We keep losing tenders at cement and dry-mortar works, many of them state-owned. They want one machine: a six-axis robot arm with a bag gripper that takes 25 kg paper bags off the line and stacks them on pallets. Plan for 1,000 a year. The tender papers fix the interfaces, so those aren't ours to choose.

The arm carries 180 kg at the flange, gripper included, with its centre up to 240 mm beyond the flange and 270 mm off the last axis, because some plants will hang heavier tools on it. The flange is ISO 9409-1-160-6-M10. Reach is 2,700 mm from the upright axis to the wrist centre. Pallets are 1,200 x 1,000, long side to the robot, centre 1.8 m from its axis, stacked to 1.7 m. They can stand anywhere round it, straight behind included, so it has to cover a full circle. We need 400 bags an hour. Bags are up to 340 wide, 550 long and 140 thick. They arrive lengthwise on 50 mm rollers at 72 mm pitch, open between the rollers and at the sides to 80 mm below the roller tops. Don't tear or crush them, and don't drop one if power or air fails.

It's dusty, so IP65. The drive cabinet exists: six servo amplifiers on 400 V three-phase, 22.8 kW in all. The plants have air at 6 bar. The foot stands on a plinth 1.2 m square, and cables may leave at the back. Keep the whole machine under 1,900 kg so the plant's own crane can set it. Site fitters must be able to change the wear parts in the end stops and the wrist without lifting the arm off its foot.

**Design reasoning**

## What the pallet asks of the arm

The farthest bag centre lies 2.13 m out and 0.33 m to the side, so 2,155 mm from the upright axis. Links of 350, 1,250 and 1,100 mm give the 2,700 mm reach, but only near shoulder height.

At the top layer the gripper must open above bags already laid. The wrist centre then stands at 1,700 + 50 for the opening jaws + 575 of gripper + 230 to the flange = 2,555 mm. With the robot on the floor, the shoulder is at 750 mm and the arm reaches only 1,857 mm at that height, which misses the corner bag. Longer links would load A1 and A2 more. A 560 mm pedestal raises the shoulder to 1,310 mm and gives 2,345 mm.

The pedestal is a rolled S235 shell between two rings. The top ring is faced after welding, so the base sits on a flat face. The floor ring is 1,060 mm across.

## Holding 180 kg at the shoulder

At full stretch the payload's centre is 2.82 m from A2: 180 x 9.81 x 2.82 = 4,980 N m. The arm's own weight brings this to about 9,550 N m, an estimate. A 27 N m motor through a 190:1 reducer at 84% gives 4,310 N m. Without help, A2 would need a 60 N m motor, more than twice the size, and the cabinet has no power for it.

So three nested coil springs pull on a lever of the link arm. With the link level they give an estimated 43 kN at 178 mm, or 7,650 N m. Over the working range A2 keeps at most about 3,500 N m, and 4,100 at its rear limit or fully forward with no tool.

The springs sit beside the column, 293 mm from the A2 seat, and twist it with 43 x 0.293 = 12.6 kN m. The wall under that seat is therefore 30 mm, where the other column walls are about 15.

## Six motors from 22.8 kW

Three motors of 4.9 kW drive A1 to A3, and three of 2.7 kW drive the wrist: 14.7 + 8.1 = 22.8 kW. Each has a brake that closes without power.

A1 has a 30:135 gear pair before a 42:1 reducer, 189:1 in all. That gives 95 degrees a second at 3,000 rpm. The payload's inertia at full stretch is 180 x 3.17² = 1,810 kg m². Allowing as much again for the arm, the reducer's 10,000 N m peak reaches full speed in 0.6 s. A half turn takes 2.5 s. Two of them use 5 s of the 9 s cycle.

In the wrist, the payload's centre is 470 mm from A5 and 270 mm to the side, so 542 mm away: 957 N m. A4 gives 1,090 N m lasting and A5 1,060. A6 needs 477 and has 760.

## Wrist motors behind the elbow

Three 13 kg motors at the wrist would add 39 x 9.81 x 1.4 = 536 N m to A3. It already carries about 3,450 of its 4,540 N m, so this would halve the margin. They stand behind the elbow instead and help balance the arm.

The middle motor drives the inner shaft directly. The outer two drive concentric tubes through toothed belts, and slide 3 mm each way to tension them. In the fork, two 16 mm AT5 belts turn the corner over guide rollers to A5's axis. One drives A5 through a cross shaft. The other drives A6 through a mitre pair.

The price is short twisted strands of 96 to 250 mm, where belt makers ask for 20 widths, 320 mm. These belts are wear parts under a screwed cover. If one snaps, its motor's brake no longer holds the tool, so a rig at peak torque must show when to change them. The belt maker must also approve strands this short, or the fork must be redrawn with longer ones.

## A stop for more than a full turn

A fixed block against a fixed rib always stops short of 360 degrees. A1 travels 185 degrees each way, so its rib tips a 50 mm steel dog over by 50 degrees between two polyurethane buffers. The dog meets its buffer at 187.5 degrees, and an iron ledge backs it at 201. The cover round it is in three segments that come off under the column, so the buffers can be changed in place.

Power and resolver cables rise through the hollow A1 reducer. They twist over 640 mm of free length, which is 289 degrees a metre at the end of travel.

## Lifting a paper bag

Suction leaks through dusty paper. Squeezing the sides at a friction of 0.3 needs 490 / 0.6 = 820 N a side for a bag at 2 g, and may crush it. Two swinging rakes lift from below instead. Their 13 mm tines leave 4.5 mm on each side in the 22 mm gap between rollers.

A pad on a cylinder at 2 bar steadies the bag with 160 N. Bag and pad load the tines with 650 N, or 325 N a jaw. At the tips, 183 mm in from the pivot, that is 60 N m. A 50 mm cylinder at 6 bar holds the jaw shut with 1,178 N x 84 mm = 99 N m. Bistable valves keep their position without power, and a check valve traps the air.

Guide plates 384 mm apart keep the bag straight. The frame is 12 mm aluminium plate, since the gripper counts toward the payload.

## Iron below the elbow, aluminium beyond

At 1,000 a year, cored sand castings suit the hollow links, with reducer and motor seats machined in as few set-ups as possible. Base, column and link arm are ductile iron, for stiffness. Arm, wrist root, fork and swivel housing are A356, because their weight loads A2 and A3 and counts toward the crane limit. The wrist's shafts are 42CrMo4, and pulleys C45. Reducers, motors, bearings, belts, cylinders and valves are bought.

## Building and servicing it

The base, A1 reducer and column go together first, then the A2 drive, link arm and springs. The arm is built aside. The wrist is built on a bench, its input shafts assembled in the open before they enter the fork. Its splines have pilot noses, because they find their hubs unseen while a hand turns the pulleys through the open motor seats. The wrist motors follow, then the harness and the gripper.

## Check against the brief

- **180 kg:** met by the drives at standstill on A3 and A6, by the figures above; A1 carries no weight. Not shown on A2, whose 4,100 N m of 4,310 rest on estimates, or on A4 and A5: A4 has about 130 N m left for the wrist's own weight, and A5 has only about 100. Weighed parts and measured springs must settle these before release. Lasting torque falls at 3,000 rpm, so motor heating over the duty cycle is to be tested.
- **Reach and stack:** met, 2,700 mm, and 2,345 mm at the top layer against 2,155.
- **Full circle:** met, 370 degrees.
- **400 bags an hour:** to be tested.
- **Bag size:** met, with 384 mm between guides, 162 mm under the raised pad, and tines spread over 589 mm.
- **Bags undamaged:** to be tested. Beside a laid bag, the next one falls about 200 mm.
- **Power or air failure:** met for power. How long the trapped air holds is to be tested. Once it has leaked away the bag drops, so each jaw cylinder needs a spring-applied rod lock for at least its 1,178 N. That adds weight to the gripper, and length, so the cylinders' posts must move back.
- **Rollers, flange, supply, air:** met. With the shut tines level with the roller tops, their pivots are 313 mm above; the tips swing at 373 mm, so they dip 60 mm, of 80. The flange has six M10 threads on a 160 mm circle, the motors take 22.8 kW at 400 V, and 6 bar gives each jaw 99 N m against 60.
- **IP65:** to be tested.
- **Plinth:** met, 1,060 mm.
- **Mass:** the budget is 1,547 kg. The pieces add up to about 1,690, 9% over it but under 1,900. To be weighed.
- **Wear parts on site:** met for the stop buffers and wrist belts.

Other weak spots: the buffers of A2, A3 and A5 do not survive a run at full speed unharmed and must be enlarged, and A1's take only part of one at full stretch. That run carries 0.5 x 3,620 x 1.66² = 5.0 kJ; A1's stop must take it all, with larger buffers and a stronger dog, which need more room under the column. The elbow conduits bend to about two diameters with the arm folded right back, and wear sooner if it works there, so their loops must be widened or A3's travel cut. The A356 castings get no heat treatment, so their strength needs proving. Those that carry the load need temper T6 before machining.

These changes aren't in the model that follows yet. Next, all before its release:

1. Lock the jaws.
2. Enlarge the stops of A1, A2, A3 and A5 and run the arm into them.
3. Harden the castings and load them.
4. Wear out a set of wrist belts.

design.py (build123d, millimetres) builds the pieces and their assembly, and ends with product, the parts list, where each made piece names the folder of its shop programs. Its other words: bodies: what moves as one, the first standing still; joins: how the copies of a body hold; joints: a tree, each at 0 in the pose drawn; stops: copies that meet at the end of a range; loops: pins that close a linkage; couples: gears, screws, belts and cables; followers: pushed along until they touch; springs: their two ends; order: each copy with the way it comes from, and how far; show: about six seconds of the product at work; stands: false if it is held, hung or bolted down; mounted: what a wall, door or bench holds; pushed: stays until it is moved on; carries: the load of its use; yearly: how many are made in a year; spec: the ratings, loads, sizes and flows of such a product; drives: what moves each axis; tools: tool points with their payload; harnesses: wires and cables with their ends, holds and runs, cut to length. Part 1 of 6:

FILE: design.py
"""Six-axis palletising robot (180 kg, 2700 mm reach) on a pedestal, with a fork gripper for bags."""

import math
from bisect import bisect
from functools import cache
from itertools import accumulate
from typing import NamedTuple

from build123d import *


# ---------------------------------------------------------------- kinds of size

X, Y, Z = Vector(1, 0, 0), Vector(0, 1, 0), Vector(0, 0, 1)
PITCH = {3: 0.5, 4: 0.7, 5: 0.8, 6: 1, 8: 1.25, 10: 1.5, 12: 1.75, 16: 2, 24: 3}
FINE_PITCH, LOCK_NUT, BULKHEAD_OUT = {10: 1, 18: 1, 20: 1.5}, 5, 22
CLEARANCE = {3: 3.4, 4: 4.5, 5: 5.5, 6: 6.6, 8: 9, 10: 11, 12: 13.5, 16: 17.5, 24: 25}
CAP_HEAD = {3: (5.5, 2.5), 4: (7, 3), 5: (8.5, 4), 6: (10, 5), 8: (13, 6), 10: (16, 8), 12: (18, 10), 16: (24, 14)}
HEXAGON = {8: (13, 5.3, 6.8), 10: (16, 6.4, 8.4), 12: (18, 7.5, 10.8), 24: (36, 15, 21.5)}  # flats, head, nut


def facing(way, x=0, y=0, z=0, turn=0):
    """The plane through a point that looks along way, turned about its normal."""
    across = Y if abs(way.X) > 0.01 and abs(way.Y) < 0.01 else X
    return Plane(Plane((x, y, z), across, way).location * Rot(0, 0, turn))


def polar(radius, angle, about=(0, 0)):
    return about[0] + radius * math.cos(math.radians(angle)), about[1] + radius * math.sin(math.radians(angle))


def slope(angle):
    """The direction in the XZ plane at this angle above +X."""
    return Vector(polar(1, angle)[0], 0, polar(1, angle)[1])


def radial(radius, angle, z):
    """The upright plane that looks away from the Z axis, its y upward."""
    return Plane((*polar(radius, angle), z), (*polar(1, angle + 90), 0), (*polar(1, angle), 0))


def circle_of(count, d, first=0):
    return [polar(d / 2, first + 360 * k / count) for k in range(count)]


def three_groups(count, d, step, first):
    return [polar(d / 2, first + 120 * g + step * (k - (count - 1) / 2)) for g in range(3) for k in range(count)]


def corners(w, h):
    return [(x * w / 2, y * h / 2) for x in (-1, 1) for y in (-1, 1)]


def pair(apart, x=0, y=0):
    return [(x - apart / 2, y), (x + apart / 2, y)]


CENTRE = [(0, 0)]


class Holes(NamedTuple):
    """Drilled holes under a face; with a thread depth, d is the thread's size."""
    face: Plane
    at: list
    d: float
    depth: float
    thread: float = 0
    reamed: bool = False
    point: float = 0  # the length of the drill's point, where it is drawn
    fine: float = 0  # the pitch of a fine thread

    @property
    def pitch(self):
        return self.fine or PITCH[self.d]


class Pocket(NamedTuple):
    """A machined floor that lies in face: a diameter or (width, height, corner radius), cleared so high above it."""
    face: Plane
    size: object
    high: float
    at: list = CENTRE
    fit: bool = False  # a seat, with a lead-in at its mouth
    island: float = 0  # the diameter of a journal that is left standing


class Bolts(NamedTuple):
    """A pattern of screws; grip is the length that they clamp."""
    at: list
    size: int
    length: int
    grip: float
    standard: str = "ISO4762"

    def tapped(self, face, wall=math.inf):
        thread = min(self.length - self.grip + 2 * PITCH[self.size], wall + PITCH[self.size])
        return Holes(face, self.at, self.size, thread + 3 * PITCH[self.size], thread)

    def clear(self, face):
        """The holes in the clamped piece, which lies on face."""
        return Holes(face.offset(self.grip), self.at, CLEARANCE[self.size], self.grip + 0.5)

    def sunk(self, face, high):
        return Pocket(face.offset(self.grip), CAP_HEAD[self.size][0] + 2, high, self.at)


class Turned(NamedTuple):
    """A round piece along Z: steps (diameter, z where it ends) or cones (diameter, diameter, z)."""
    outside: list
    inside: list = []
    start: float = 0
    edge: float = 0.5

    @property
    def end(self):
        return self.outside[-1][-1]


class Teeth(NamedTuple):
    module: float
    count: int
    backlash: float = 0.1

    @property
    def tip(self):
        return self.module * (self.count + 2)

    @property
    def relief(self):
        return self.module * (self.count - 2.5) - 0.1

    def pilot(self, start, long, point):
        """The steps of a shaft's end that finds its hub unseen: a plain nose, then pointed teeth."""
        nose = self.relief - 0.1
        return [(nose, start + long), (nose, self.tip, start + long + point)]

    @property
    def bore(self):
        """Of the hub, before its spline is broached."""
        return self.module * (self.count - 2) + 0.1


class Pulley(NamedTuple):
    count: int
    d: float
    groove: list  # one flank, from above the rim to the floor: (height over the rim, half width, radius)


class Reducer(NamedTuple):
    """A cycloidal unit. Its case flange sits on z = 0, and its carrier's face lies at z = reach."""
    flange: float
    thick: float
    spigot: float
    sink: float
    carrier: float
    reach: float
    bore: float
    race: float
    case: Bolts
    output: Bolts
    ratio: int
    kg: float
    back: float = 2


class Motor(NamedTuple):
    """A servomotor. Its flange sits on z = 0, and its shaft points to -z."""
    square: float
    body: float
    cap: float
    length: float
    pilot: float
    bolts: Bolts
    socket_z: float
    kg: float


# ---------------------------------------------------------------- axes and pose

PEDESTAL_H = 560
A2_X, A2_Z, LINK_L, ARM_L, A4_Z, FLANGE_X = 350, 750, 1250, 1100, -55, 230
POSE = {"A1": -85, "A2": 41, "A3": 19, "A4": 0, "A5": 30, "A6": 17}  # from link arm upright, arm level
TRAVEL = {"A1": (-185, 185), "A2": (-61, 90), "A3": (-209, 65), "A4": (-350, 350), "A5": (-125, 125), "A6": (-350, 350)}
BASE = Pos(0, 0, PEDESTAL_H)
COLUMN = BASE * Rot(0, 0, POSE["A1"])
LINK = COLUMN * Pos(A2_X, 0, A2_Z) * Rot(0, POSE["A2"], 0)
ARM = LINK * Pos(0, 0, LINK_L) * Rot(0, POSE["A3"], 0)
FORK = ARM * Pos(ARM_L, 0, A4_Z) * Rot(POSE["A4"], 0, 0)
SWIVEL = FORK * Rot(0, POSE["A5"], 0)
FLANGE = Pos(FLANGE_X, 0, 0) * Rot(0, -90, 0) * Rot(0, 0, 90)
TOOL = SWIVEL * FLANGE * Rot(0, 0, POSE["A6"])
STOCK, LEAD_IN = 3, 0.6  # machining stock on castings; chamfer at the mouth of a seat
SNUG, SLIP, BOND = 0.012, 0.01, 0.02  # a ball bearing has one tight ring; the other slides, and is clamped or set with retaining compound
TIGHT, LIP_PRESS = 0.02, 0.8  # interference of a slow bearing in its housing, and of a seal's lip
SEAT_PLAY, SPIGOT_PLAY = 0.02, 0.015

# ---------------------------------------------------------------- motors and reducers

MAIN_MOTOR = Motor(192, 190, 150, 235, 180, Bolts(circle_of(4, 215, 45), 12, 35, 16), 120, 23)
MOTOR_WASHER = (20, 10.5, 2)  # bridges a wrist motor's slots
WRIST_MOTOR = Motor(150, 198, 70, 207, 130, Bolts(circle_of(4, 165, 45), 10, 35, 14 + MOTOR_WASHER[2]), 165, 13)
SHAFT_D, SHAFT_L, KEY_W, KEY_H, KEY_L, KEY_SEAT, KEYWAY_TO, KEY_Z = 32, 80, 10, 8, 45, 11, 19.3, -52  # one shaft end to order for both sizes, key DIN 6885
MOTOR_SPOT = 256  # the face that is cleared under a main motor
SOCKET_APART, SOCKET_OUT, SOCKET_RISE = 48, 22, 32  # M23 sockets for power and resolver
ECCENTRIC, O_RING = (12, 4, 16), (3, 2.3, -4)  # the input's cams: added diameter, from, to; cord, groove depth, place
FACE_RINGS, PILOT_RING = {"A1": 220, "A2": 203, "A3": 143, "A4": 153, "A5": 66, "A6": 57.5}, (2, 1.55, -2.2)  # O-rings on the carriers (A4's outside its through bolts) and main motors
REDUCERS = {
    "A1": Reducer(482, 40, 420, 8, 370, 170, 160, 28, Bolts(circle_of(24, 452, 7.5), 12, 60, 40), Bolts(circle_of(16, 300), 16, 55, 30), 42, 105, 10),
    "A2": Reducer(440, 30, 380, 50, 330, 60, 50, 24, Bolts(circle_of(24, 412, 7.5), 12, 50, 30), Bolts(three_groups(6, 240, 14, 10), 16, 60, 36), 190, 62),
    "A3": Reducer(326, 24, 276, 55, 240, 50, 32, 20, Bolts(circle_of(24, 302, 7.5), 10, 45, 24), Bolts(three_groups(5, 168, 17, 30), 12, 50, 30), 200, 36),
    "A4": Reducer(242, 40, 196, 50, 170, 43, 70, 14, Bolts(circle_of(20, 222), 10, 55, 37), Bolts(circle_of(12, 124), 10, 110, 91), 110, 15),
    "A5": Reducer(230, 31, 186, 45, 160, 34, 40, 14, Bolts(circle_of(16, 208, 11.25), 8, 40, 22), Bolts(circle_of(12, 100), 10, 45, 31), 110, 12),
    "A6": Reducer(190, 27, 140, 55, 120, 34, 50, 10, Bolts(circle_of(12, 164, 15), 8, 35, 18), Bolts(circle_of(8, 76), 10, 25, 12), 78, 8),
}
A3_OUTER_BOLTS = Bolts(three_groups(4, 208, 17, 30), 10, 45, 30)  # a second row on A3's carrier

# ---------------------------------------------------------------- pedestal and base

SHELL_D, SHELL_T, TOP_RING, FLOOR_RING = 860, 8, (1030, 760, 22), (1060, 800, 20)  # rings: outside, inside, thickness
TOP_RIM_D, TOP_RIM_HOLES = 816, circle_of(8, 788)  # the top ring is faced after welding, outside this rim
HAND_HOLE = (105, 145, 250, 470)  # to the harness clamp and the A1 drain: from and to in degrees, and in height
ANCHORS, ANCHOR_D = circle_of(8, 970, 22.5), 22
FOOT_BOLTS = Bolts([polar(468, 45 + 90 * k + s) for k in range(4) for s in (-8.5, 8.5)], 24, 90, 38, "ISO4017")
FOOT_PIN, FOOT_PIN_DEEP, FOOT_PIN_ANGLE = (20, 50), 14, 112
FOOT_PINS = [polar(474, 0), polar(474, FOOT_PIN_ANGLE)]
FOOT_PIN_FLATS = 16  # the second pin has flats toward and away from the first
LEVELLING_HOLES = Holes(facing(Z, z=FOOT_BOLTS.grip + 2), circle_of(4, 936, 45), 16, 50, 44)
DECK_Z, A1_Z = 100, 320
BASE_SECTION = [(0, -STOCK), (500, -STOCK), (499, 40, 8), (442, DECK_Z, 4), (275, DECK_Z, 30), (203, 155, 6), (0, 155)]
BASE_ROOM = [(0, -30), (480, -30), (478, 32, 10), (430, 84, 12), (262, 84, 30), (190, 118, 12), (54, 118, 10), (54, 190), (0, 190)]
BASE_FLAT_Y, BASE_RIBS, RIB_T = 476, (0, 45, 90, 135, 225, 270, 315), 14
BASE_DRAINS = Holes(facing(Z, z=DECK_Z), circle_of(4, 660, 65), 9, 20)
# A1's trailing stop: a rib under the column tips a dog over until it meets a buffer on the base, at 187.5 degrees either way.
# The buffer takes 2.5 kJ in 38 mm (160 kN) and the brake 1.2 more; at 201 degrees a ledge backs the dog, its tip still 19 above the rib's edge
STOP_R, DOG_R, DOG_ANGLE, STOP_RIB_W = 296, 288, 112.5, 36
DOG_LEAN, DOG_BACKED, DOG_T, DOG_PLAY, DOG_PIN = 25, 42, 50, 1, (20, 100)
DOG_PIVOT, DOG_FOOT = radial(DOG_R, DOG_ANGLE, 135), (-8, 46)  # the foot's sides, outward from the pivot
DOG_BLADE = [(DOG_FOOT[0], -21), (DOG_FOOT[1], -21), (DOG_FOOT[1], 150, 40), (-10, 252, 4), (-30, 252, 4), (-30, 186, 30), (-44, 152, 30), (-44, 92, 30), (DOG_FOOT[0], 60, 12)]
DOG_BUFFER, DOG_BUFFER_AT = (100, 80, 12, 14), 120  # diameter, height, stud, its length; from the pivot
HOLSTER_FACE, HOLSTER_WALL, HOLSTER_W, LEDGE = DOG_T / 2 + DOG_BUFFER[1], 24, 104, (196, 222)  # the walls behind the buffers
HOLSTER_CHEEK, HOLSTER_FLOOR, HOLSTER_RIB = [(118, -45), (130, -8), (62, -8, 20), (20, 28, 20)], 11, (20, 240)  # rib: thickness, reach
DOG_PIN_END = (sum(DOG_FOOT) + DOG_PIN[1]) / 2
DOG_SCREW, DOG_SCREW_AXIS = (8, 16), Plane(DOG_PIVOT.location * facing(Y, z=(DOG_FOOT[1] + DOG_PLAY + DOG_PIN_END) / 2).location)  # locks the pin in the outer cheek
DOG_BUFFERS = [Plane(DOG_PIVOT.location * Rot(0, 0, -s * DOG_LEAN) * facing(X * -s, s * HOLSTER_FACE, DOG_BUFFER_AT).location) for s in (1, -1)]
RIB_ANGLE = DOG_ANGLE + 180
ZERO_POST, ZERO_POST_FOOT, ZERO_POST_BOLT = (27, 219), facing(Z, *polar(STOP_R, RIB_ANGLE), DECK_Z - 1), Bolts(CENTRE, 10, 35, 15)  # carries A1's notch
A1_SEAT = facing(-Z, z=A1_Z)
A1_FOOT = A1_SEAT.offset(REDUCERS["A1"].reach)
COVER_T, COVER_LINE = 2, [(338, 302), (383, 302, 10), (420, DECK_Z, 4), (439, DECK_Z)]  # its inside
COVER_BOLTS = Bolts(circle_of(6, 864, -30), 5, 12, COVER_T)
COVER_TURNS, COVER_SEAM = (0, 120, 240), 1  # three segments, which come off under the column
BOX_TILT, BOX_W, BOX_H, BOX_DEEP, BOX_WALL, LID_T = 13, 172, 190, 117, 4, 4
BOX_WALL_FACE = facing(slope(180 - BOX_TILT), -484, 0, 103, turn=180)
POWER_BOX, DATA_BOX = (Plane(BOX_WALL_FACE.location * Pos(x, 0, 0)) for x in (-88, 88))
BOX_BOLTS, BOX_PORT = Bolts(corners(BOX_W - 20, BOX_H - 20), 6, 130, BOX_DEEP + LID_T), 8.5  # the screw ports are wide enough for the extrusion's scatter
POWER_AT, POWER_CUTOUT = (25, -14), (36, 112)  # size 24 B bulkhead housing
POWER_BOLTS = Bolts([(POWER_AT[0] + x, POWER_AT[1] + y) for x, y in corners(32, 130)], 4, 8, 4)
EARTH_FACE, EARTH_WASHER, EARTH_BOLT = Plane(POWER_BOX.location * Pos(-50, 55)), (11, 6.4, 0.7), Bolts(CENTRE, 6, 12, 1.5)  # on the base, inside the power box
EARTH_BAR, EARTH_BAR_FACE = (108, 10, 10), Plane(POWER_BOX.location * Pos(10, 25))  # every earth core ends here
EARTH_BAR_BOLTS, EARTH_WAYS = Bolts(pair(96), 5, 20, EARTH_BAR[2]), [8 * k - 36 for k in range(10)]
MODULE, MODULE_PITCH = (34.2, 14.2, 10), 14.65  # six contact modules in the socket's frame
OUTER_EARTH_FACE = facing(Y, -462, 176, 125)  # for the second protective conductor
TOOL_AT, AIR_AT, DATA_AT, PANEL_HOLE = (-36, -22), (-36, -62), (0, -68), 20.5
WINDOW, WINDOW_Y, WINDOW_Z = (120, 64, 16), 84, 49  # the cable windows behind the boxes
POWER_SEAL_FACE, DATA_SEAL_FACE = (facing(-X, -478, y, WINDOW_Z) for y in (WINDOW_Y, -WINDOW_Y))
SEAL_T, DATA_SEAL, POWER_SEAL = 10, {"resolvers": (16, 28, 0)}, {"power": (30, -30, -6), "bus": (7, 14, -12), "air": (10, 14, 12)}  # holes: diameter, place
BOARD, BOARD_AT, STANDOFF = (136, 112, 1.6), (0, 16), (4.2, 12)
BOARD_BOLTS = Bolts(corners(126, 102), 3, 8, BOARD[2])
DATA_PINS = ["+24V", "GND", "TX_P", "TX_N", "RX_P", "RX_N"]


def resolver_pins(k):
    """Four twisted pairs and the screen; the main axes and the wrist have an exciter each."""
    exciter = "MAIN" if k < 4 else "WRIST"
    return [*(f"{name}_{side}" for name in (exciter, f"SIN{k}", f"COS{k}") for side in "PN"), f"PTC{k}", "GND", "SCREEN"]


# ---------------------------------------------------------------- column

COLUMN_TOP, COLUMN_WALL = 411, 15
COLUMN_DISC = [(0, A1_Z - STOCK), (372, A1_Z - STOCK), (360, COLUMN_TOP, 14), (0, COLUMN_TOP)]
COLUMN_RING_ROOM = [(250, 300), (343, 300), (340, 394, 14), (253, 394, 14)]
GEAR_ROOM = [(0, 300), (206, 300), (204, 374, 6), (63, 374, 4), (63, 430), (0, 430)]
CHEEK = [(-225, 300, 50), (240, 300, 50), (590, 650, 238), (590, 990, 238), (235, 990, 238), (-110, 755, 200), (-400, 770, 60), (-432, 600, 90)]
WAIST = [(0, 397), (326, 397), (328, 440, 24), (700, 640), (700, 1100), (0, 1100)]
WAIST_ROOM = [(0, 413), (311, 413, 8), (313, 449, 39), (685, 649), (685, 1100), (0, 1100)]
CHEEK_Y, CHEEK_EDGE, MOTOR_MOUTH = (27, 270), 42, 380
SEAT_WALL = 30  # from the A2 seat down to the deck, where the counterbalance twists the cheek
TUB = [(-262, 360, 30), (200, 360, 30), (190, 450, 40), (80, 500, 200), (-90, 660, 200), (-398, 720, 60), (-424, 600, 85)]
TUB_Y, WELL = -90, [(-290, -74, 40), (80, -74, 40), (80, 238, 50), (-290, 238, 155)]
SHELF = [(-450, -450, 6), (-125, -450, 6), (-70, -340), (-200, -100), (-330, -100), (-386, -392, 30), (-450, -404, 12)]
SHELF_ROOM = [(-368, -405, 10), (-160, -405, 40), (-130, -320, 10), (-318, -140, 10)]
A2_SEAT, A2_MOTOR = facing(-Y, A2_X, 23, A2_Z), facing(Y, A2_X, 108, A2_Z, turn=90)
PINION, CENTRE_GEAR = Teeth(2, 30), Teeth(2, 135)
A1_MOTOR_ANGLE = 150
A1_MOTOR = facing(Z, *polar(PINION.module * (PINION.count + CENTRE_GEAR.count) / 2, A1_MOTOR_ANGLE), 408, turn=A1_MOTOR_ANGLE + 180)
PINION_BLANK = Turned([(PINION.tip, -43), (52, -14)], [(SHAFT_D, -14)], -79)
GEAR_BLANK = Turned([(CENTRE_GEAR.tip, 26)], [(160, 0), (126, 12), (164, 26)], -4)
GEAR_SEAT, GEAR_BOLTS = facing(Z, z=336, turn=A1_MOTOR_ANGLE + 180), Bolts(circle_of(8, 143), 6, 25, 12)
CABLE_TUBE = Turned([(120.08, 150), (120, 409)], [(108, 409)], 126, 1)
TUBE_SEAL, TUBE_SEAL_FACE = (120, 140, 12), facing(-Z, z=390)
A2_BUFFER_R, BUFFER_LUG = 266, (136, 84, 70)  # the lug behind each: along A2, along the radius, thick
A2_BUFFERS = [facing(slope(a + s), *(Vector(A2_X, -58, A2_Z) + slope(a) * A2_BUFFER_R)) for a, s in ((133, -90), (211, 90))]
SHOULDER_BUFFER, BUFFER, WRIST_BUFFER = (80, 40, 12, 16), (50, 40, 10, 14), (40, 25, 8, 10)  # diameter, height, stud, its length
OVERRUN = 3  # degrees from the controller's limit to a buffer
COLUMN_DRAINS = Holes(facing(Z, z=COLUMN_TOP), [(40, 315), (-40, 315), (275, -170), (150, -275)], 9, 20)
WELL_DRAINS = COLUMN_DRAINS._replace(at=[polar(272, turn) for turn in range(140, 200, 10)])
COLUMN_FLAT_Y = 356  # a flat on the rim, on which the column lies for its A2 seats
CHEEK_HOLES = [Holes(facing(Y * s, y=y), [(x, -s * z) for x, z in ((100, 700), (205, 520))], 9, SEAT_WALL + 5) for s, y in zip((-1, 1), CHEEK_Y)]
CONDUIT_PORT, CONDUIT_PORT_D = facing(-Y, 228, CHEEK_Y[0], 456), 70
PORT_GROMMET, COLUMN_EARTH_FACE = (62, 78, SEAT_WALL), facing(Z, -20, 205, COLUMN_TOP)  # the grommet: bore, rim, wall
CHEEK_RIB, CHEEK_RIB_H = [(12, -760, 17), (48, -760, 17), (65, -450, 6), (-5, -450, 6)], 10  # (x, -z)
LIFTING_SEATS = [*(facing(Y, 30, CHEEK_Y[1] + CHEEK_RIB_H, z) for z in (740, 550)), facing(Z, -272, 215, 777)]  # on that rib, and on a boss behind the well
TRAY, TRAY_RIM = (950, 690, 6), (3, 32)
TRAY_BOLTS = Bolts(circle_of(8, 714, 22.5), 8, 20, TRAY[2])

# ---------------------------------------------------------------- counterbalance

PIVOT, DRUM_Y, EYE = (-334, 625), -270, (-182, -31)  # the pivot on the column, the eye on the link arm


def eye_from_pivot(lean):
    x, z = polar(math.hypot(*EYE), math.degrees(math.atan2(EYE[1], EYE[0])) - lean, (A2_X - PIVOT[0], A2_Z - PIVOT[1]))
    return math.hypot(x, z), math.degrees(math.atan2(z, x))


EYE_REACH, DRUM_TILT = eye_from_pivot(POSE["A2"])
DRUM = COLUMN * facing(slope(DRUM_TILT), PIVOT[0], DRUM_Y, PIVOT[1]).location
ROD = DRUM * Pos(0, 0, EYE_REACH)
DRUM_D, DRUM_T, DRUM_Z, END_T = 324, 4, (-170, 364), 20
DRUM_PORT = 200  # opening in the rear plate, under a pressed-in cap
TIE_RODS, TIE_ROD_L = corners(300, 176), 605
BAND_W, BAND_D, TRUNNION_D, TRUNNION_X = 60, 350, 39.98, (175, 207)
BALL_JOINT = (40, 62, 28, 22, 53)  # ISO 12240-1 GE 40, on the trunnions and in the eye: bore, outside, widths of inner and outer ring, sphere
TRUNNION_SEAT, JOINT_RELIEF = 23, 56  # depth of an outer ring's seat, and the bore behind it
ROD_BUSH, WIPER = Turned([(44, 14), (53, 16)], [(40.02, 16)], edge=0.3), (40, 52, 5)
BRACKET_FACE, BRACKET_T = facing(-Y, y=DRUM_Y - 177.5), 30
INNER_PIVOT = facing(-Y, PIVOT[0], DRUM_Y + 177.5, PIVOT[1])
BRACKET = [(-448, 324, 8), (-128, 324, 8), (-128, 470, 30), (-318, 708, 30), (-382, 708, 30), (-448, 430, 60)]
BRACKET_BOLTS = Bolts([(-405, 346), (-305, 346), (-205, 346), (-365, 384), (-265, 384), (-165, 384)], 16, 55, BRACKET_T)
BRACKET_HOLES = [(-330, 465), (-185, 465), (-385, 540), (-260, 540)]
PISTON_Z, PISTON_SEATS, EYE_NECK = -668, (6, 11, 16), -84
PISTON = Turned([(296, -7), (291, 3.1), *zip((296, 246, 190), PISTON_SEATS), (146, 32)], [(56, 0), (24.5, 32)], start=-10, edge=1)
GUIDE_RING = (313.2, 291.1, 10, 2)  # two halves that carry the piston in the drum: outside, inside, thickness, half the gap
PISTON_ROD = Turned([(24, PISTON_Z - 1), (19.5, PISTON_Z + 7), (24, PISTON_Z + PISTON.end), (39.92, EYE_NECK), (19.5, EYE_NECK + 7), (24, EYE_NECK + 32)], start=PISTON_Z - 28, edge=1)
ROD_EYE, EYE_T = [(EYE_NECK, -26, 3), (-45, -45, 30), (45, -45, 44), (45, 45, 44), (-45, 45, 30), (EYE_NECK, 26, 3)], 38
EYE_PIN, EYE_SPACER = Turned([(39.98, 68), (51.98, 108)], start=1, edge=1), Turned([(47, 8)], [(40.2, 8)])  # the head holds bearing and spacer on a machined pad
KEEPER, KEEPER_BOLT = (30, 10.5), Bolts([(0, 37)], 10, 16, 2.5)  # a washer that overlaps the pin's end
SPRINGS = {  # wire, outside, coils, seat on the piston, free length
    "Outer spring": (30, 308, 7, PISTON_SEATS[0], 745), "Middle spring": (23, 240, 9.5, PISTON_SEATS[1], 740), "Inner spring": (17, 184, 13.5, PISTON_SEATS[2], 735)}

# ---------------------------------------------------------------- link arm

LINK_WALL, HUB_D, HEAD_D = 10, 440, 320
LINK_ROWS = [  # height, inner side, outer side, back, front, fullness, parting
    (-150, 112, 440, -110, 150, (6, 5), 0), (-60, 112, 440, -192, 226, (8, 6), 0), (40, 114, 440, -214, 243, (9, 7), 0),
    (130, 122, 440, -184, 247, (9, 7), 0), (215, 136, 440, -108, 244, (9, 5), 0), (300, 150, 441, -74, 237, (9, 5), 0),
    (380, 161, 442, -70, 227, (9, 5), 0), (526, 176, 442, -87, 198, (9, 5), 0), (723, 187, 442, -112, 160, (8, 6), 0),
    (980, 191, 438, -119, 130, (7, 6), 0), (1120, 190, 432, -128, 136, (7, 6), 0), (1250, 188, 425, -152, 152, (7, 6), 0)]
LINK_AXIS = Plane((0, 0, 0), Z, X)
LINK_SCOOPS = [[(-470, 345), (-345, 80, 500), (-150, -128), (-150, -300), (-470, -300)],
               [(-470, 995), (-325, 1135, 260), (-266, 1450), (-470, 1450)]]  # (y, z)
HUB_FACE, HEAD_FACE = facing(-Y, y=A2_SEAT.origin.Y - REDUCERS["A2"].reach), facing(-Y, 0, -185, LINK_L)
HUB_RECESS, HUB_MOUTH, HEAD_RECESS, HEAD_DISH, PILOT_DEEP = 380, (390, (20, 16)), 268, (124, 27), 5
LEVER = [(-246, -112, 60), (-100, -70, 60), (-162, 56, 90), (-120, 150), (-165, 150), (-246, 10, 90)]  # where the counterbalance pulls
LEVER_FACE, LEVER_W, LEVER_GAP, LEVER_ROOT = facing(-Y, EYE[0], DRUM_Y - 54, EYE[1]), 108, 50, 204
LEVER_WEB, LEVER_WEB_Y = [(-226, -116, 55), (-140, -116, 22), (-172, -20, 120), (-166, 56, 90), (-124, 146), (-163, 146), (-232, 10, 120)], 114  # roots the lever in the hub
EYE_PAD = LEVER_FACE.offset(-(LEVER_W + BALL_JOINT[2]) / 2 - EYE_SPACER.end)
LEVER_SLOT = [(-300, -150), (-90, -150), (-125, 10, 30), (-215, 135), (-300, 135)]
HUB_STOPS = [Plane(Rot(0, -end - s * OVERRUN, 0) * Pos(-A2_X, 0, -A2_Z) * face.offset(SHOULDER_BUFFER[1]).location)
             for end, s, face in zip(TRAVEL["A2"], (-1, 1), A2_BUFFERS)]  # lugs that meet the A2 buffers squarely
JACKING_HOLES = [Holes(HUB_FACE.offset(38), [polar(120, 70), polar(120, -50)], 10, 45, 42), Holes(HEAD_FACE.offset(32), circle_of(3, 196, 90), 10, 39, 36)]
JACKING_RELIEFS = [Holes(facing(Y, *face.origin).offset(PILOT_DEEP), [(x, -y) for x, y in holes.at], 24, PILOT_DEEP + 8, point=7.2)
                   for face, holes in zip((HUB_FACE, HEAD_FACE), JACKING_HOLES)]
CORE_WINDOWS = (-240, 0, 240)  # in the walls of the cable channel
CHANNEL = facing(-Y, 36, -446, 655, turn=4)
CHANNEL_W, CHANNEL_DEEP, CABLE_COVER = 84, 154, (116, 690, 2)
CABLE_COVER_BOLTS = Bolts([(x, y) for x in (-51, 51) for y in (-325, -110, 110, 325)], 5, 12, CABLE_COVER[2])
LINK_EARTH_FACES = [Plane(CHANNEL.location * Pos(-30, y, 12 - CHANNEL_DEEP)) for y in (-120, -60)]  # bosses on the floor of the channel
LOAD_BOSSES = [(-34, 446), (128, 458), (-24, 330), (138, 342)]
HOLDER, HOLDER_HOLES = (80, 150, 36), ((46, 70), (115, 56))  # twin conduit holder; its holes: height, diameter
HOLDER_BOLTS, LINK_HOLDERS = Bolts(pair(62), 6, 16, CABLE_COVER[2]), (-300, 270)

# ---------------------------------------------------------------- arm

ARM_WALL, MOTOR_X, MOTOR_PITCH, ROOT_X, A4_X = 12, -198, 160, 558, 665
ARM_ROWS = [  # x, bottom, top, the two sides, fullness, parting
    (MOTOR_X - STOCK, -322, 197, -87, 87, 7, 0), (-110, -300, 186, -87, 87, 5.5, 0), (0, -270, 170, -90, 90, 4.5, 0),
    (190, -216, 125, -108, 108, 3, 0), (280, -199, 93, -119, 119, 2.4, 0), (360, -188, 70, -123, 123, 2.1, 0),
    (450, -179, 66, -122, 122, 2, 0), (535, -173, 63, -118, 118, 2, 0)]
A3_SEAT, A3_MOTOR = facing(-Y, y=HEAD_FACE.origin.Y + REDUCERS["A3"].reach), facing(Y, y=100, turn=90)
A3_SEAL, A3_SEAL_FACE = (32, 52, 7), facing(-Y, y=-66)
WRIST_MOTORS = {axis: facing(-X, MOTOR_X, 0, A4_Z + k * MOTOR_PITCH, turn=-90) for axis, k in (("A4", 1), ("A5", -1), ("A6", 0))}
DRIVE_END, ROOT_FACE, A4_SEAT = (facing(X, x, 0, A4_Z) for x in (MOTOR_X, ROOT_X, A4_X))
SUPPORT_FACE, SUPPORTS, SUPPORT = facing(slope(81.5), 30, 0, 178), [(0, -187), (0, 187)], (104, 42)
BULKHEAD_HOLES = Holes(DRIVE_END.offset(122), circle_of(8, 72, 22.5), 8, 13)  # take the fixture's studs
A3_FLOOR, A3_FLOOR_HOLES = A3_SEAT.offset(-61), circle_of(4, 150, 45)  # likewise, and are plugged
STOP_EAR, STOP_EAR_OUT = facing(-Y, polar(245, 18)[0], -150, polar(245, 18)[1], turn=18), 28
A3_BUFFERS = [facing(slope(18 + s), *STOP_EAR.from_local_coords((0, s * 65 / 90, 0))) for s in (90, -90)]
A3_STOP = Plane(Pos(0, 0, LINK_L) * Rot(0, TRAVEL["A3"][1] + OVERRUN, 0) * A3_BUFFERS[1].offset(BUFFER[1]).location)  # the face of the link arm that one of them meets
A3_GAUGE_TURN = Rot(0, 0, -35)  # of the lugs for gauge and notch, from upright
STOP_WEB = [(-215, -150), (-62, -65, 140), (28, -65, 10), (28, 65, 10), (-62, 65, 140), (-215, 150)]
# A bent bracket on the stop ear leans the conduits away from A3, which keeps their loops wide with the arm folded back
HOLDER_FOOT, HOLDER_T, HOLDER_BEND = facing(-Y, *STOP_EAR.offset(STOP_EAR_OUT).origin, turn=49), 5, (95, 36, -62, 52)  # the bend: place, angle, ends
HOLDER_FOOT_BOLTS = Bolts(circle_of(2, 56, 59), 8, 20, HOLDER_T)
HOLDER_FOOT_END, HOLDER_FLANGE_END = [(8, 42, 14), (-42, -40, 14)], [(12, -62, 6), (24, -88, 20), (98, -88, 44), (88, 72, 36), (20, 72, 16), (12, 52, 6)]
HOLDER_FLANGE = Plane(Pos(HOLDER_BEND[0], 0, -HOLDER_T) * Rot(0, HOLDER_BEND[1], 0) * Pos(0, 0, 2 * HOLDER_T))
BALL_CLAMPS = {"tool": (facing(Vector(0.13, -0.13, 1), 51, -40, 15), 63.5), "motor": (facing(Vector(-0.13, 0.13, 1), 43, 32, 15), 48)}  # as each is set, and its bore
BELT_PORTS, BELT_PORT_D = [facing(-Y, -146, -91, z) for z in (142, -256)], 40  # to guide the belts onto the motors' pulleys
BELT_PORTS += [facing(Y, x, 91, A4_Z + s * MOTOR_PITCH / 2) for x, s in ((-138, 1), (-156, -1))]  # to measure their tension at mid strand
CONDUIT_PAD = facing(Y, -30, 90, 139, turn=90)
ARM_EARTH_FACE = facing(Y, -150, 94, 72)
TWIN_HOLDER_BOLTS = Bolts([(13, -2), (82, 2)], 6, 35, 30)
IO_FACE, IO_PAD, IO_BOLTS = facing(Y, 340, 131, -45), (70, 34, 14), Bolts(pair(40), 8, 80, 68)
IO_TOP, IO_HEAD, IO_BODY = facing(-Y, 16, -136, 35), (160, 40), (110, 176, -12)  # the box's round head and the body under it: diameter, height, offset
IO_PLUGS = {  # the socket's mouth under the head's middle, then diameter and length of the angled plug on it
    "bus": ((52, -11, -146), 26, 62), "air": ((52, 16, -131), 20, 40), "tool air": ((38, 35, -111), 20, 40), "lamp": ((21, 57, -91), 18, 38)}
IO_SPARE, PLUG_OUTLET = (12, 60, -60), 24  # a capped socket; from a plug's axis to where its line leaves
TOOL_PLUG, TOOL_PLUG_AT, TOOL_GLAND = (43, 66, 56), (-20, -20), facing(-Y, y=-49, z=34)
LAMP_FACE, LAMP_WAY, LAMP_BOLTS = Plane(IO_FACE.location * IO_TOP.location * Pos(10, 49)), Vector(-0.85, 0.33, 0.42), Bolts(pair(48), 5, 16, 6)

# ---------------------------------------------------------------- wrist

SPLINE_17, SPLINE_30, SPLINE_45 = Teeth(0.8, 19), Teeth(0.5, 56), Teeth(1.5, 28)
SPLINE_PLAY = {SPLINE_17: 0.01, SPLINE_30: 0.01, SPLINE_45: 0.04}  # centred on their flanks, with this play on each
BEARINGS = {"6012": (60, 95, 18), "61908": (40, 62, 12), "6006": (30, 55, 13), "6303": (17, 47, 14), "6003": (17, 35, 10), "6703": (17, 23, 4), "16014": (70, 110, 13)}
CIRCLIPS = {12: (11.5, 15, 1, 3.3), 17: (16.2, 21, 1, 3.8), 29: (27.6, 34.4, 1.5, 4.8)}  # DIN 471: groove, outside, thickness, lugs
A4_SEAL, CARTRIDGE_SEAL, CROSS_SEAL, SWIVEL_SEAL = (60, 75, 8), (38, 55, 7), (19, 30, 6), (70, 110, 7)  # close the wrist's three oil rooms
LARGE_PULLEY = Pulley(40, 100.5, [(9, 5.6), (0.6, 5.6), (-0.35, 2.8, 1), (-3.6, 2.4, 2.65)])  # ISO 13050 H8M
SMALL_PULLEY, BELT_T = Pulley(45, 70.4, [(4, 3.8), (-0.04, 3.8), (-0.04, 1.845, 0.7), (-1.1, 1.35, 0.5)]), 3  # ISO 17396 AT5
# Each motor's pulley has its flange toward the motor, so that its teeth slide into the slack belt
MOTOR_PULLEY = Turned([(56, 28), (108, 30), (LARGE_PULLEY.d, 54)], [(SHAFT_D, 54)])
A5_MOTOR_PULLEY = Turned([(56, 30), (LARGE_PULLEY.d, 54), (108, 58)], [(SHAFT_D, 58)])
A5_PULLEY = Turned([(LARGE_PULLEY.d, 48), (108, 50), (46, 54), (40 - BOND, 66)], [(SPLINE_30.bore, 62), (SPLINE_30.bore, 32, 66)], 24)
A4_PULLEY = Turned([(LARGE_PULLEY.d, 78), (108, 80), (68, 84), (60 + SNUG, 104), (54, 117.8)], [(62 - SNUG, 66), (56, 70), (SPLINE_45.bore, 112), (SPLINE_45.bore, 48, 117.8)], 54)
BELT_TRAVEL = 3  # the outer motors slide this far each way on slotted flanges: in to take the belt, and levered out to tension it
MOTOR_BELT_W, MOTOR_BELT_Z = 20, {"A4": 66, "A5": 36}
ROOT_WALL = (22, 34)  # behind the A4 reducer
WRIST_ROOT = Turned([(200 - SPIGOT_PLAY, 0), (242, 52), (239, 55), (242, A4_X - ROOT_X)],
                    [(186, ROOT_WALL[0]), (64, ROOT_WALL[1] - A4_SEAL[2]), (A4_SEAL[1], ROOT_WALL[1]), (186, 54), (REDUCERS["A4"].spigot + SEAT_PLAY, A4_X - ROOT_X)], -5, 1)
ROOT_BOLTS = Bolts(circle_of(20, 220, 9), 8, 100, 80)
A4_TUBE = Turned([*SPLINE_45.pilot(70, 6, 6), (45, 104), (SPLINE_45.relief, 118), (45, 799), (SPLINE_45.relief, 813), (45, 843)], [(35, 843)], 70)  # the outer of three shafts, one inside the other
INPUT_X = -296  # where the first input pulley meets its bearing
INPUT_Z = ARM_L + INPUT_X - MOTOR_X


def clip_end(z):
    """The end of a 30 mm shaft whose bearing ends at z: the seat runs on as the hub's pilot, then come spline and circlip."""
    return [(30 + SNUG, z + 5), (SPLINE_30.relief, z + 12), (SPLINE_30.tip, z + 21), (CIRCLIPS[29][0], z + 22.6), (SPLINE_30.tip, z + 25)]


def small_end(z):
    """The same on a 17 mm shaft whose pulley begins at z; a screw in its end clamps pulley and bearing."""
    return [(17 - SLIP, z + 4), (SPLINE_17.relief, z + 13), (SPLINE_17.tip, z + 22.5)]


A5_TUBE = Turned([*SPLINE_30.pilot(32, 6, 3), (SPLINE_30.tip, 66), (SPLINE_30.relief, 78), (32, INPUT_Z - 13), *clip_end(INPUT_Z)], [(22, INPUT_Z + 25)], 32, 0.3)
A5_TUBE_SEAT = Holes(facing(Z, z=A5_TUBE.end), CENTRE, BEARINGS["6703"][1], 305, reamed=True)
RING_SEAT, PULLEY_RING, PULLEY_SPACER = 60.08, Turned([(78, 2.5)], [(60, 2.5)], edge=0.3), Turned([(23, 14)], [(17.2, 14)], edge=0.3)
TUBE_PULLEY = Turned([(37, 10.5), (RING_SEAT, 13), (SMALL_PULLEY.d, 33), (RING_SEAT, 40)], [(30, 6), (SPLINE_30.bore, 21), (41, 26), (47 - SNUG, 40)], edge=0.3)
SHAFT_PULLEY = Turned([(23, 1.5), (RING_SEAT, 4), (SMALL_PULLEY.d, 24), (RING_SEAT, 26.5)], [(17, 5), (SPLINE_17.bore, 23), (23, 26.5)], edge=0.3)
PULLEY_BOLT, PULLEY_WASHER = Bolts(CENTRE, 6, 12, 2.5), (22, 6.6, 2)
SECOND_Z = INPUT_Z + TUBE_PULLEY.end + PULLEY_SPACER.end
# A6's shaft is in two lengths, each with a ball bearing in the A5 tube beside the coupling; one length would be too long for the lathe
A6_DRIVE_SHAFT = Turned([*SPLINE_17.pilot(-20, 8, 4), (SPLINE_17.tip, 16), (SPLINE_17.relief, 27), (19, 728), (17 + SNUG, 733), (SPLINE_17.relief, 743), (SPLINE_17.tip, 760)], start=-20, edge=0.3)
A6_COUPLING = Turned([(21, 787)], [(SPLINE_17.bore, 787)], 733.2, 0.3)
A6_SHAFT = Turned([(SPLINE_17.tip, 777), (SPLINE_17.relief, 787.2), (17 + SNUG, 792), (19, INPUT_Z + 26), *small_end(SECOND_Z)], start=760.2, edge=0.3)
CROSS_Z = 97  # from the wrist centre to the outer face of a bevel shaft's bearings
CROSS_SHAFT = Turned([(SPLINE_17.tip, -60), (SPLINE_17.relief, -49), (19, CROSS_Z + 26), *small_end(CROSS_Z + TUBE_PULLEY.end)], start=-90, edge=0.3)
BEVEL, BEVEL_SHIM = Teeth(3.5, 17, 0.11), (55, 45, 0.5)  # a shim behind each shaft's bearings sets the mesh
BEVEL_SHAFT = Turned([(47.6, 64.4, 27.3), (64.4, 34), (37, 38), *clip_end(CROSS_Z)], [(46.6, 33, 27), (CROSS_SEAL[1], 33), (21, CROSS_Z + 25)], 20.2, 0.3)
CARTRIDGE_FLANGE, CARTRIDGE_BOSS = 100, 112  # the boss in the swivel housing parts the oil rooms of A5 and A6
CARTRIDGE = Turned([(70 - BOND, 92), (CARTRIDGE_FLANGE, 100)], [(55 + BOND, CROSS_Z + BEVEL_SHIM[2]), (49, 100)], 36)
BEVEL_SPACER = Turned([(CARTRIDGE_SEAL[0], 84)], [(30 - TIGHT, 84)], 51)  # the seal's track: hardened, ground, and pressed on oil-tight
CARTRIDGE_BOLTS = Bolts(circle_of(6, 88), 6, 20, 8)
ROLLER_D = 43
ROLLER_R, STRAND_Z = (ROLLER_D + BELT_T) / 2, (SMALL_PULLEY.d + BELT_T) / 2
ROLLER = Turned([(50, -9), (ROLLER_D, 9), (50, 11)], [(31, -5), (35 - SNUG, 11)], -11, 0.3)
# Each pair of rollers is clipped to a hollow axle on the bench; a set screw holds the axle on its pin
ROLLER_AXLE = Turned([(17 - SLIP, -STRAND_Z - 6.1), (CIRCLIPS[17][0], -STRAND_Z - 5), (17 - SLIP, 5 - STRAND_Z), (22, STRAND_Z - 5),
                      (17 - SLIP, STRAND_Z + 5), (CIRCLIPS[17][0], STRAND_Z + 6.1), (17 - SLIP, 45)], start=-45, edge=0.3)
# A roller pin's head and tip stand off its shank: a pin wrench turns it to tension the belt, and a set screw locks it
ROLLER_PIN = Turned([(11.98, ROLLER_AXLE.end), (14.8, 66), (22, 84)], start=-84, edge=0.3)
THROW, PIN_HEAD, PIN_TIP, PIN_SCREW = polar(1.5, 135), 18, 8, (6, 6, 76)  # the screw: size, length, height
WRIST_BELT_W, WRIST_BELTS = 16, {"A5": (INPUT_X + 23, -150), "A6": (INPUT_X + 68, -119)}  # the planes of its two pulleys
ROLLER_PINS = [(x + ROLLER_R, y + ROLLER_R) for x, y in WRIST_BELTS.values()]
PIN_SEATS = [(x + THROW[0], y + THROW[1]) for x, y in ROLLER_PINS]
ROLLER_HOLES = [Holes(facing(Z, z=ROLLER_PIN.end), PIN_SEATS, PIN_HEAD, 36, reamed=True),
                Holes(facing(-Z, z=ROLLER_PIN.start), [(x, -y) for x, y in PIN_SEATS], PIN_TIP, 36, reamed=True),
                Holes(facing(Z, z=ROLLER_PIN.end), PIN_SEATS[1:], 16, 149, point=4.8)]
FORK_ROOT, FORK_BOLTS = facing(-X, -353), Bolts(circle_of(20, 183, 9), 8, 45, 28)
OUTPUT_RING = Turned([(200, 39), (110 - SPIGOT_PLAY, 43), (72, 96)],  # its nose carries the input shafts' bearing
                     [(REDUCERS["A4"].carrier + SEAT_PLAY, 0), (A4_SEAL[1], 10), (64, 17), (49, 83), (55 + BOND, 96)], -2)
FORK_ROWS = [  # x, belt side, reducer side, bottom, top, fullness, parting
    (-345, -97, 97, -97, 97, 2, 0), (-326, -98, 98, -96, 96, 2, 0), (-300, -106, 106, -92, 92, 2.4, 0), (-255, -120, 129, -88, 88, 3.4, 0), (-195, -128, 154, -88, 88, 4.2, 0),
    (-130, -128, 170, -88, 88, 5.5, 0), (-50, -128, 178, -88, 88, 7, 0), (0, -128, 178, -87, 87, 7, 0)]
FORK_ROOM = [(-288, -125, 80, -54, 54, 6, 0), (-250, -125, 112, -54, 54, 8, 0), (-210, -125, 133, -54, 54, 8, 0), (-176, -125, 144, -40, 40, 8, 0)]
THROAT, THROAT_Y = [(-100, -198, 90), (-20, -135, 18), (0, -134, 18), (20, -135, 18), (100, -198, 90)], (-95, 139)  # z, its back, corner radius
SPOT_D, FORK_PLUG, COVER_PLUG = 28, facing(-Z, -222, 10, -85), facing(Z, -56, 0, 31)  # cast spots round the roller pins and the belt room's two plugs
RATING_PAD, RATING_FACE = (30, 70, 4), facing(Z, -228, 16, 90)
BELT_FACE, BELT_LAND = facing(-Y, y=-142), 16
BELT_CASE_R, BELT_CASE_BACK = 84, (-302, 62)  # its half width; its rear end and the radius of the corners there
BELT_CASE_RAMP = [(-2, *BELT_CASE_BACK), (-62, -346, 82), (-100, -346, 82)]  # the rear end runs into the neck: height over the face, end, radius
BELT_COVER_RIM, BELT_COVER_WALL = 6, 5
DOME_W, DOME_RISE, DOME_FOOT = 56, 3.7, -470  # the cover's crown: width of its rounded flank, slope toward A5, and where that slope would meet the rim
BELT_COVER_BOLTS = Bolts([*((x, s * 76) for x in (-228, -160, -92, -24) for s in (-1, 1)), polar(76, 55), polar(76, 0), polar(76, -55), (-294, 22), (-294, -22)], 5, 16, 5)
BELT_COVER_SPOTS = [(x - 2, y) if x < -290 else (x * 78 / 76 if x > 0 else x, y * 78 / 76) for x, y in BELT_COVER_BOLTS.at]  # scallops, open to the rim
# Each A5 buffer stands in a trough down a slope of the throat, which clears the nose and the A6 reducer while the buffer gives
TROUGH, TROUGH_FLOOR, A5_BUFFER_AT = [(26, 0, 20), (62, 14)], 104, 111  # half its section; from A5 to its floor, and along the floor to the buffer
A5_STOP = TRAVEL["A5"][1] + OVERRUN  # the nose's flat lies square to the buffer here
A5_BUFFERS = [facing(slope(s * (A5_STOP - 90)), *(slope(s * (A5_STOP - 90)) * -TROUGH_FLOOR + slope(s * A5_STOP) * A5_BUFFER_AT)) for s in (1, -1)]
A5_SEAT, A6_SEAT = facing(Y, y=101), facing(X, 165)
A5_FACE = A5_SEAT.offset(REDUCERS["A5"].reach)
# A steel hub in the prong's bore centres the A5 carrier, and takes its screws' heads
A5_PILOT, A5_BORE, HUB_BOLTS = (50, 7), 120, Bolts(circle_of(16, 142, 11.25), 8, 25, 9)
A5_HUB = Turned([(A5_PILOT[0] - SPIGOT_PLAY, 0), (A5_BORE - SPIGOT_PLAY, 22), (160, 31)], [(40, 14), (76, 31)], 1 - A5_PILOT[1])
A5_HUB_SEAT = A5_FACE.offset(A5_HUB.end - HUB_BOLTS.grip)
PRONG_FLOOR, PRONG_HOLES = BELT_FACE.offset(-37), [HUB_BOLTS.at[k] for k in (5, 7, 8, 10)]  # take the fixture's studs, and are plugged
PRONG_THREADS = [CARTRIDGE_BOLTS.tapped(facing(-Y, y=-92))._replace(depth=30), Holes(A5_HUB_SEAT, HUB_BOLTS.at, HUB_BOLTS.size, 26, 22)]
A5_CAP = Turned([(40.05, 41.5), (161.5, 44.5), (72, 46)], start=1)
BARREL = [(0, -115), (57, -115), (115, -5, 90), (115, A5_SEAT.origin.Y + STOCK), (0, A5_SEAT.origin.Y + STOCK)]  # (radius, y)

BARREL_ROOM = [(0, -90), (49, -90), (49, -31, 3), (80, -31, 10), (98, 10, 30), (98, 48, 6), (90, 56), (90, 130), (0, 130)]
NOSE_D, NOSE_FLAT, SWIVEL_BEARING_Y = 186, 80, -37
# ISO 9409-1-160-6-M10: the flange's face is z = 0
TOOL_FLANGE = Turned([(200, 12), (194, 15), (200, 21), (188, 34)], [(100, 8), (30, 31), (120, 34)])
TOOL_BOLTS, TOOL_PIN_AT, TOOL_PIN = Bolts(circle_of(6, 160, 30), 10, 30, 17), [(80, 0)], (10, 20)

# ---------------------------------------------------------------- gripper (z = 0 at the tool flange, jaws open along x)

FRAME_Z, PLATE_T, CARRIER_Z, GRIPPER_L = -60, 12, -213, 600
UNDER_FRAME = FRAME_Z - PLATE_T
ADAPTER = Turned([(136, -TOOL_BOLTS.grip), (200, 0), (99.95, 6)], [(60, 6)], FRAME_Z)
FRAME_WASHER = (20, 10.5, 2)
FRAME_BOLTS, FRAME_PINS = Bolts(circle_of(4, 108, 45), 10, 35, PLATE_T + FRAME_WASHER[2]), pair(108)  # two dowels carry A6's torque
FRAME_SLOT = (16, TOOL_PIN[0] + 0.05, 4)  # the second stands in a milled slot that points at the first
FRAME_W, SPINE_W, BEAM_W = 400, 200, 76
HANGER, HANGER_X = (70, 15), 165
HANGER_Y = (GRIPPER_L - HANGER[1]) / 2
HANGER_BOLTS = Bolts(pair(40), 8, 30, PLATE_T, "ISO4017")
JAW_PIVOT, LEVER_TIP, CYLINDER_PIVOT, CYLINDER_Y = (268, -249), (322, -165), (-10, -165), -222
CARRIER = [(130, -300, 3), (308, -300, 3), (308, -264, 3), (228, -264, 6), (228, -205, 6), (262, -205, 3), (262, 264, 6), (308, 264, 3), (308, 300, 3), (130, 300, 3)]
BLOCK_Y, BLOCK_BOLTS = 282, Bolts(pair(58), 8, 20, 9)
JAW_SHAFT = Turned([(19.95, -269.5), (30, 269.5), (19.95, 296)], start=-296)
JAW_T, JAW_ARM_Y, JAW_TIES, JAW_TIE_D = 8, 246, [(364, -300), (362, -364)], 20
JAW_ARM = [(237, -258, 22), (259, -218, 22), (384, -284, 24), (382, -372, 40), (338, -476, 16), (303, -460, 16), (342, -362, 30), (343, -312, 12)]
JAW_SPARE_HOLE, JAW_STRUT, JAW_STRUT_Y = (363, -332), [(-21, -24, 20), (108, -7), (108, 7), (-21, 24, 20)], 130  # two struts brace the upper tie on the shaft
JAW_BOLTS, JAW_TIE_BOLTS = Bolts([(343, -416), (329, -449)], 10, 30, 2 * JAW_T, "ISO4017"), Bolts(JAW_TIES, 10, 25, JAW_T, "ISO4017")
JAW_FOOT = [(332, -390, 16), (367, -405, 16), (322, -515, 8), (276, -515, 8), (276, -472, 8), (300, -462, 12)]
JAW_LEVER = [(230, -258, 24), (277, -288, 24), (345, -160, 15), (317, -142, 15)]
RAIL_AT, RAIL = (298, -492), (25, 2.5, 620)
TINE_D, TINE_Z, TINE_TIP, TINE_BEND, TINES = 13, -568, 85, 20, [72 * k for k in range(-4, 5)]
GUIDE_X, GUIDE_Z, GUIDE_T, GUIDE_FLANGE = 192, (-548, -332), 4, 98
# Each guide plate hangs from two posts, which slit clamps hold at the height that suits the bag
GUIDE_POST, GUIDE_POST_X, GUIDE_POST_Y = (16, 66), 224, 277
GUIDE_POSTS = [(GUIDE_POST_X, -GUIDE_POST_Y), (GUIDE_POST_X, GUIDE_POST_Y)]
GUIDE_CLAMP, GUIDE_CLAMP_STEP, GUIDE_SLIT = (42, 42, 82), (5, 22), (3, 48)  # width, length, height; the step round the bearing block's foot; the slit
GUIDE_TOP_BOLT, PINCH_BOLTS = Bolts([(-8, 0)], 8, 25, PLATE_T), Bolts(pair(26), 5, 35, GUIDE_CLAMP[0] / 2)
PINCH_FACE = facing(-X, z=24 - GUIDE_CLAMP[2])
GUSSET, GUSSET_Y = [(196, -344), (204, -336), (286, -336), (216, -495, 3), (196, -495)], 290
POST, POST_Y, SENSOR_Z = (54, 20, 220), -252, -272
LEAD_CLIP, CLIP_BORE, CLIP_BOLTS = (46, 20, 20), (4.5, 8), Bolts(pair(26), 3, 16, 9)  # length, width, height; bore and its height
CLIP_FACES = [facing(X * s, s * POST[0] / 2, 0, z, turn=90) for s, z in ((1, 60), (-1, 88))]  # on a post's sides, from its foot
HEIGHT_SENSOR, HEIGHT_FACE, HEIGHT_BOLTS = (64, 20, 22), facing(-X, -POST[0] / 2, 0, 8, turn=90), Bolts(pair(16, -8), 4, 30, 22)  # finds the top of the stack
POST_BOLTS, CYLINDER_PIN, CLEVIS_PIN = Bolts(pair(36), 8, 30, PLATE_T), Turned([(12, 0), (15.95, 40), (24, 51)], start=-18), Turned([(16, -13), (11.98, 13), (CIRCLIPS[12][0], 14.1), (11.98, 17)], start=-16)
CYLINDER_BODY, CYLINDER_STROKE, CYLINDER_PORTS, CLEVIS_D = (30, 186, 64), 80, (44, 172), 12
PAD_CYLINDER, PAD_STROKE, PAD_Z = (116, 50, 218), 125, -304
PAD_CYLINDER_BOLTS, PAD_BOLTS = Bolts(pair(170), 8, 25, 14), Bolts(pair(44), 8, 20, 10)
PAD_PLATE, PAD_TUBE, PAD_BOSS = (64, 230, PAD_BOLTS.grip), (42, 2, 330), (20, 20)
PAD_MOUNT, PAD_MOUNT_BOLTS = (40, 40, 8, 16), Bolts([(0, -70), (0, 70)], 8, 20, PAD_PLATE[2])  # two rubber mounts let the tube settle on the bag
PAD_BOSS_Z = PAD_Z - PAD_PLATE[2] - PAD_MOUNT[1]
VALVE_FACE, VALVES, VALVE_BOLTS = facing(Z, -12, -203, FRAME_Z), (150, 66, 58), Bolts(pair(136), 5, 20, 10)
VALVE_PORTS = [-50, -30, -10, 10, 30, 50]

# ---------------------------------------------------------------- clamps, gauges and plugs

MAST_FOOT, MAST, MAST_BOLTS = facing(Z, 32, 82, COLUMN_TOP), (84, 60, 420, 6), Bolts(pair(44, y=38), 8, 20, 6)  # width, foot, height, sheet
MAST_CLAMP = facing(-Y, z=MAST[2] - 24)
CLAMP_L, TRAY_CLAMPS = 36, (-8, 62)
CLAMP_BOLTS = {14: Bolts(pair(32), 6, 45, 36), 44: Bolts(pair(58), 6, 70, 62), 56: Bolts(pair(70), 6, 85, 74), 70: Bolts(pair(84), 6, 95, 88)}
CLAMPS = {  # bore: the body and the face that each clamp stands on
    14: [("tool", facing(Z, -45, 112, FRAME_Z, turn=-28))],
    44: [("arm", CONDUIT_PAD)],
    56: [("column", facing(Z, CONDUIT_PORT.origin.X, -175, COLUMN_TOP)), ("base", facing(-Z, -295, 0, 84, turn=90)),
         ("column", Plane(MAST_FOOT.location * MAST_CLAMP.location))],
    70: [("column", facing(Z, *polar(423, turn), A1_Z, turn=turn)) for turn in TRAY_CLAMPS]}
TIE_MOUNT = (14, 7, 5, 5)
TIE_MOUNTS = {  # three hold the tool line behind the wrist, and one keeps the harness under the link arm's stop lugs
    "arm": facing(Vector(0, *polar(1, 198)), 500, *polar(123, 198, (0, A4_Z)), turn=-42), "fork": facing(-Z, -232, 42, -90),
    "swivel": facing(Vector(0, *polar(1, 306)), 149, *polar(NOSE_D / 2 + 2, 306)), "column": facing(Z, CONDUIT_PORT.origin.X - 4, -74, COLUMN_TOP, turn=90)}
GAUGE, OIL_PLUG = (16, 24, 12, 9), (22, 5, 16, 12)  # diameter, height, stud, its length
GAUGE_BOSS = 24  # a faced seat for A5's gauge on the sloping prong
GAUGE_BAR, GAUGE_BAR_BOLTS = (20, 11, 20), Bolts(pair(10), 5, 30, 20)  # bridges a wrist reducer: width, relief, height
GAUGE_BARS = {"A4": ("arm", facing(-Z, ROOT_X + 67, 0, A4_Z - 119), 103), "A6": ("swivel", facing(Y, 146, 91), 56.5)}  # link, seat, reach
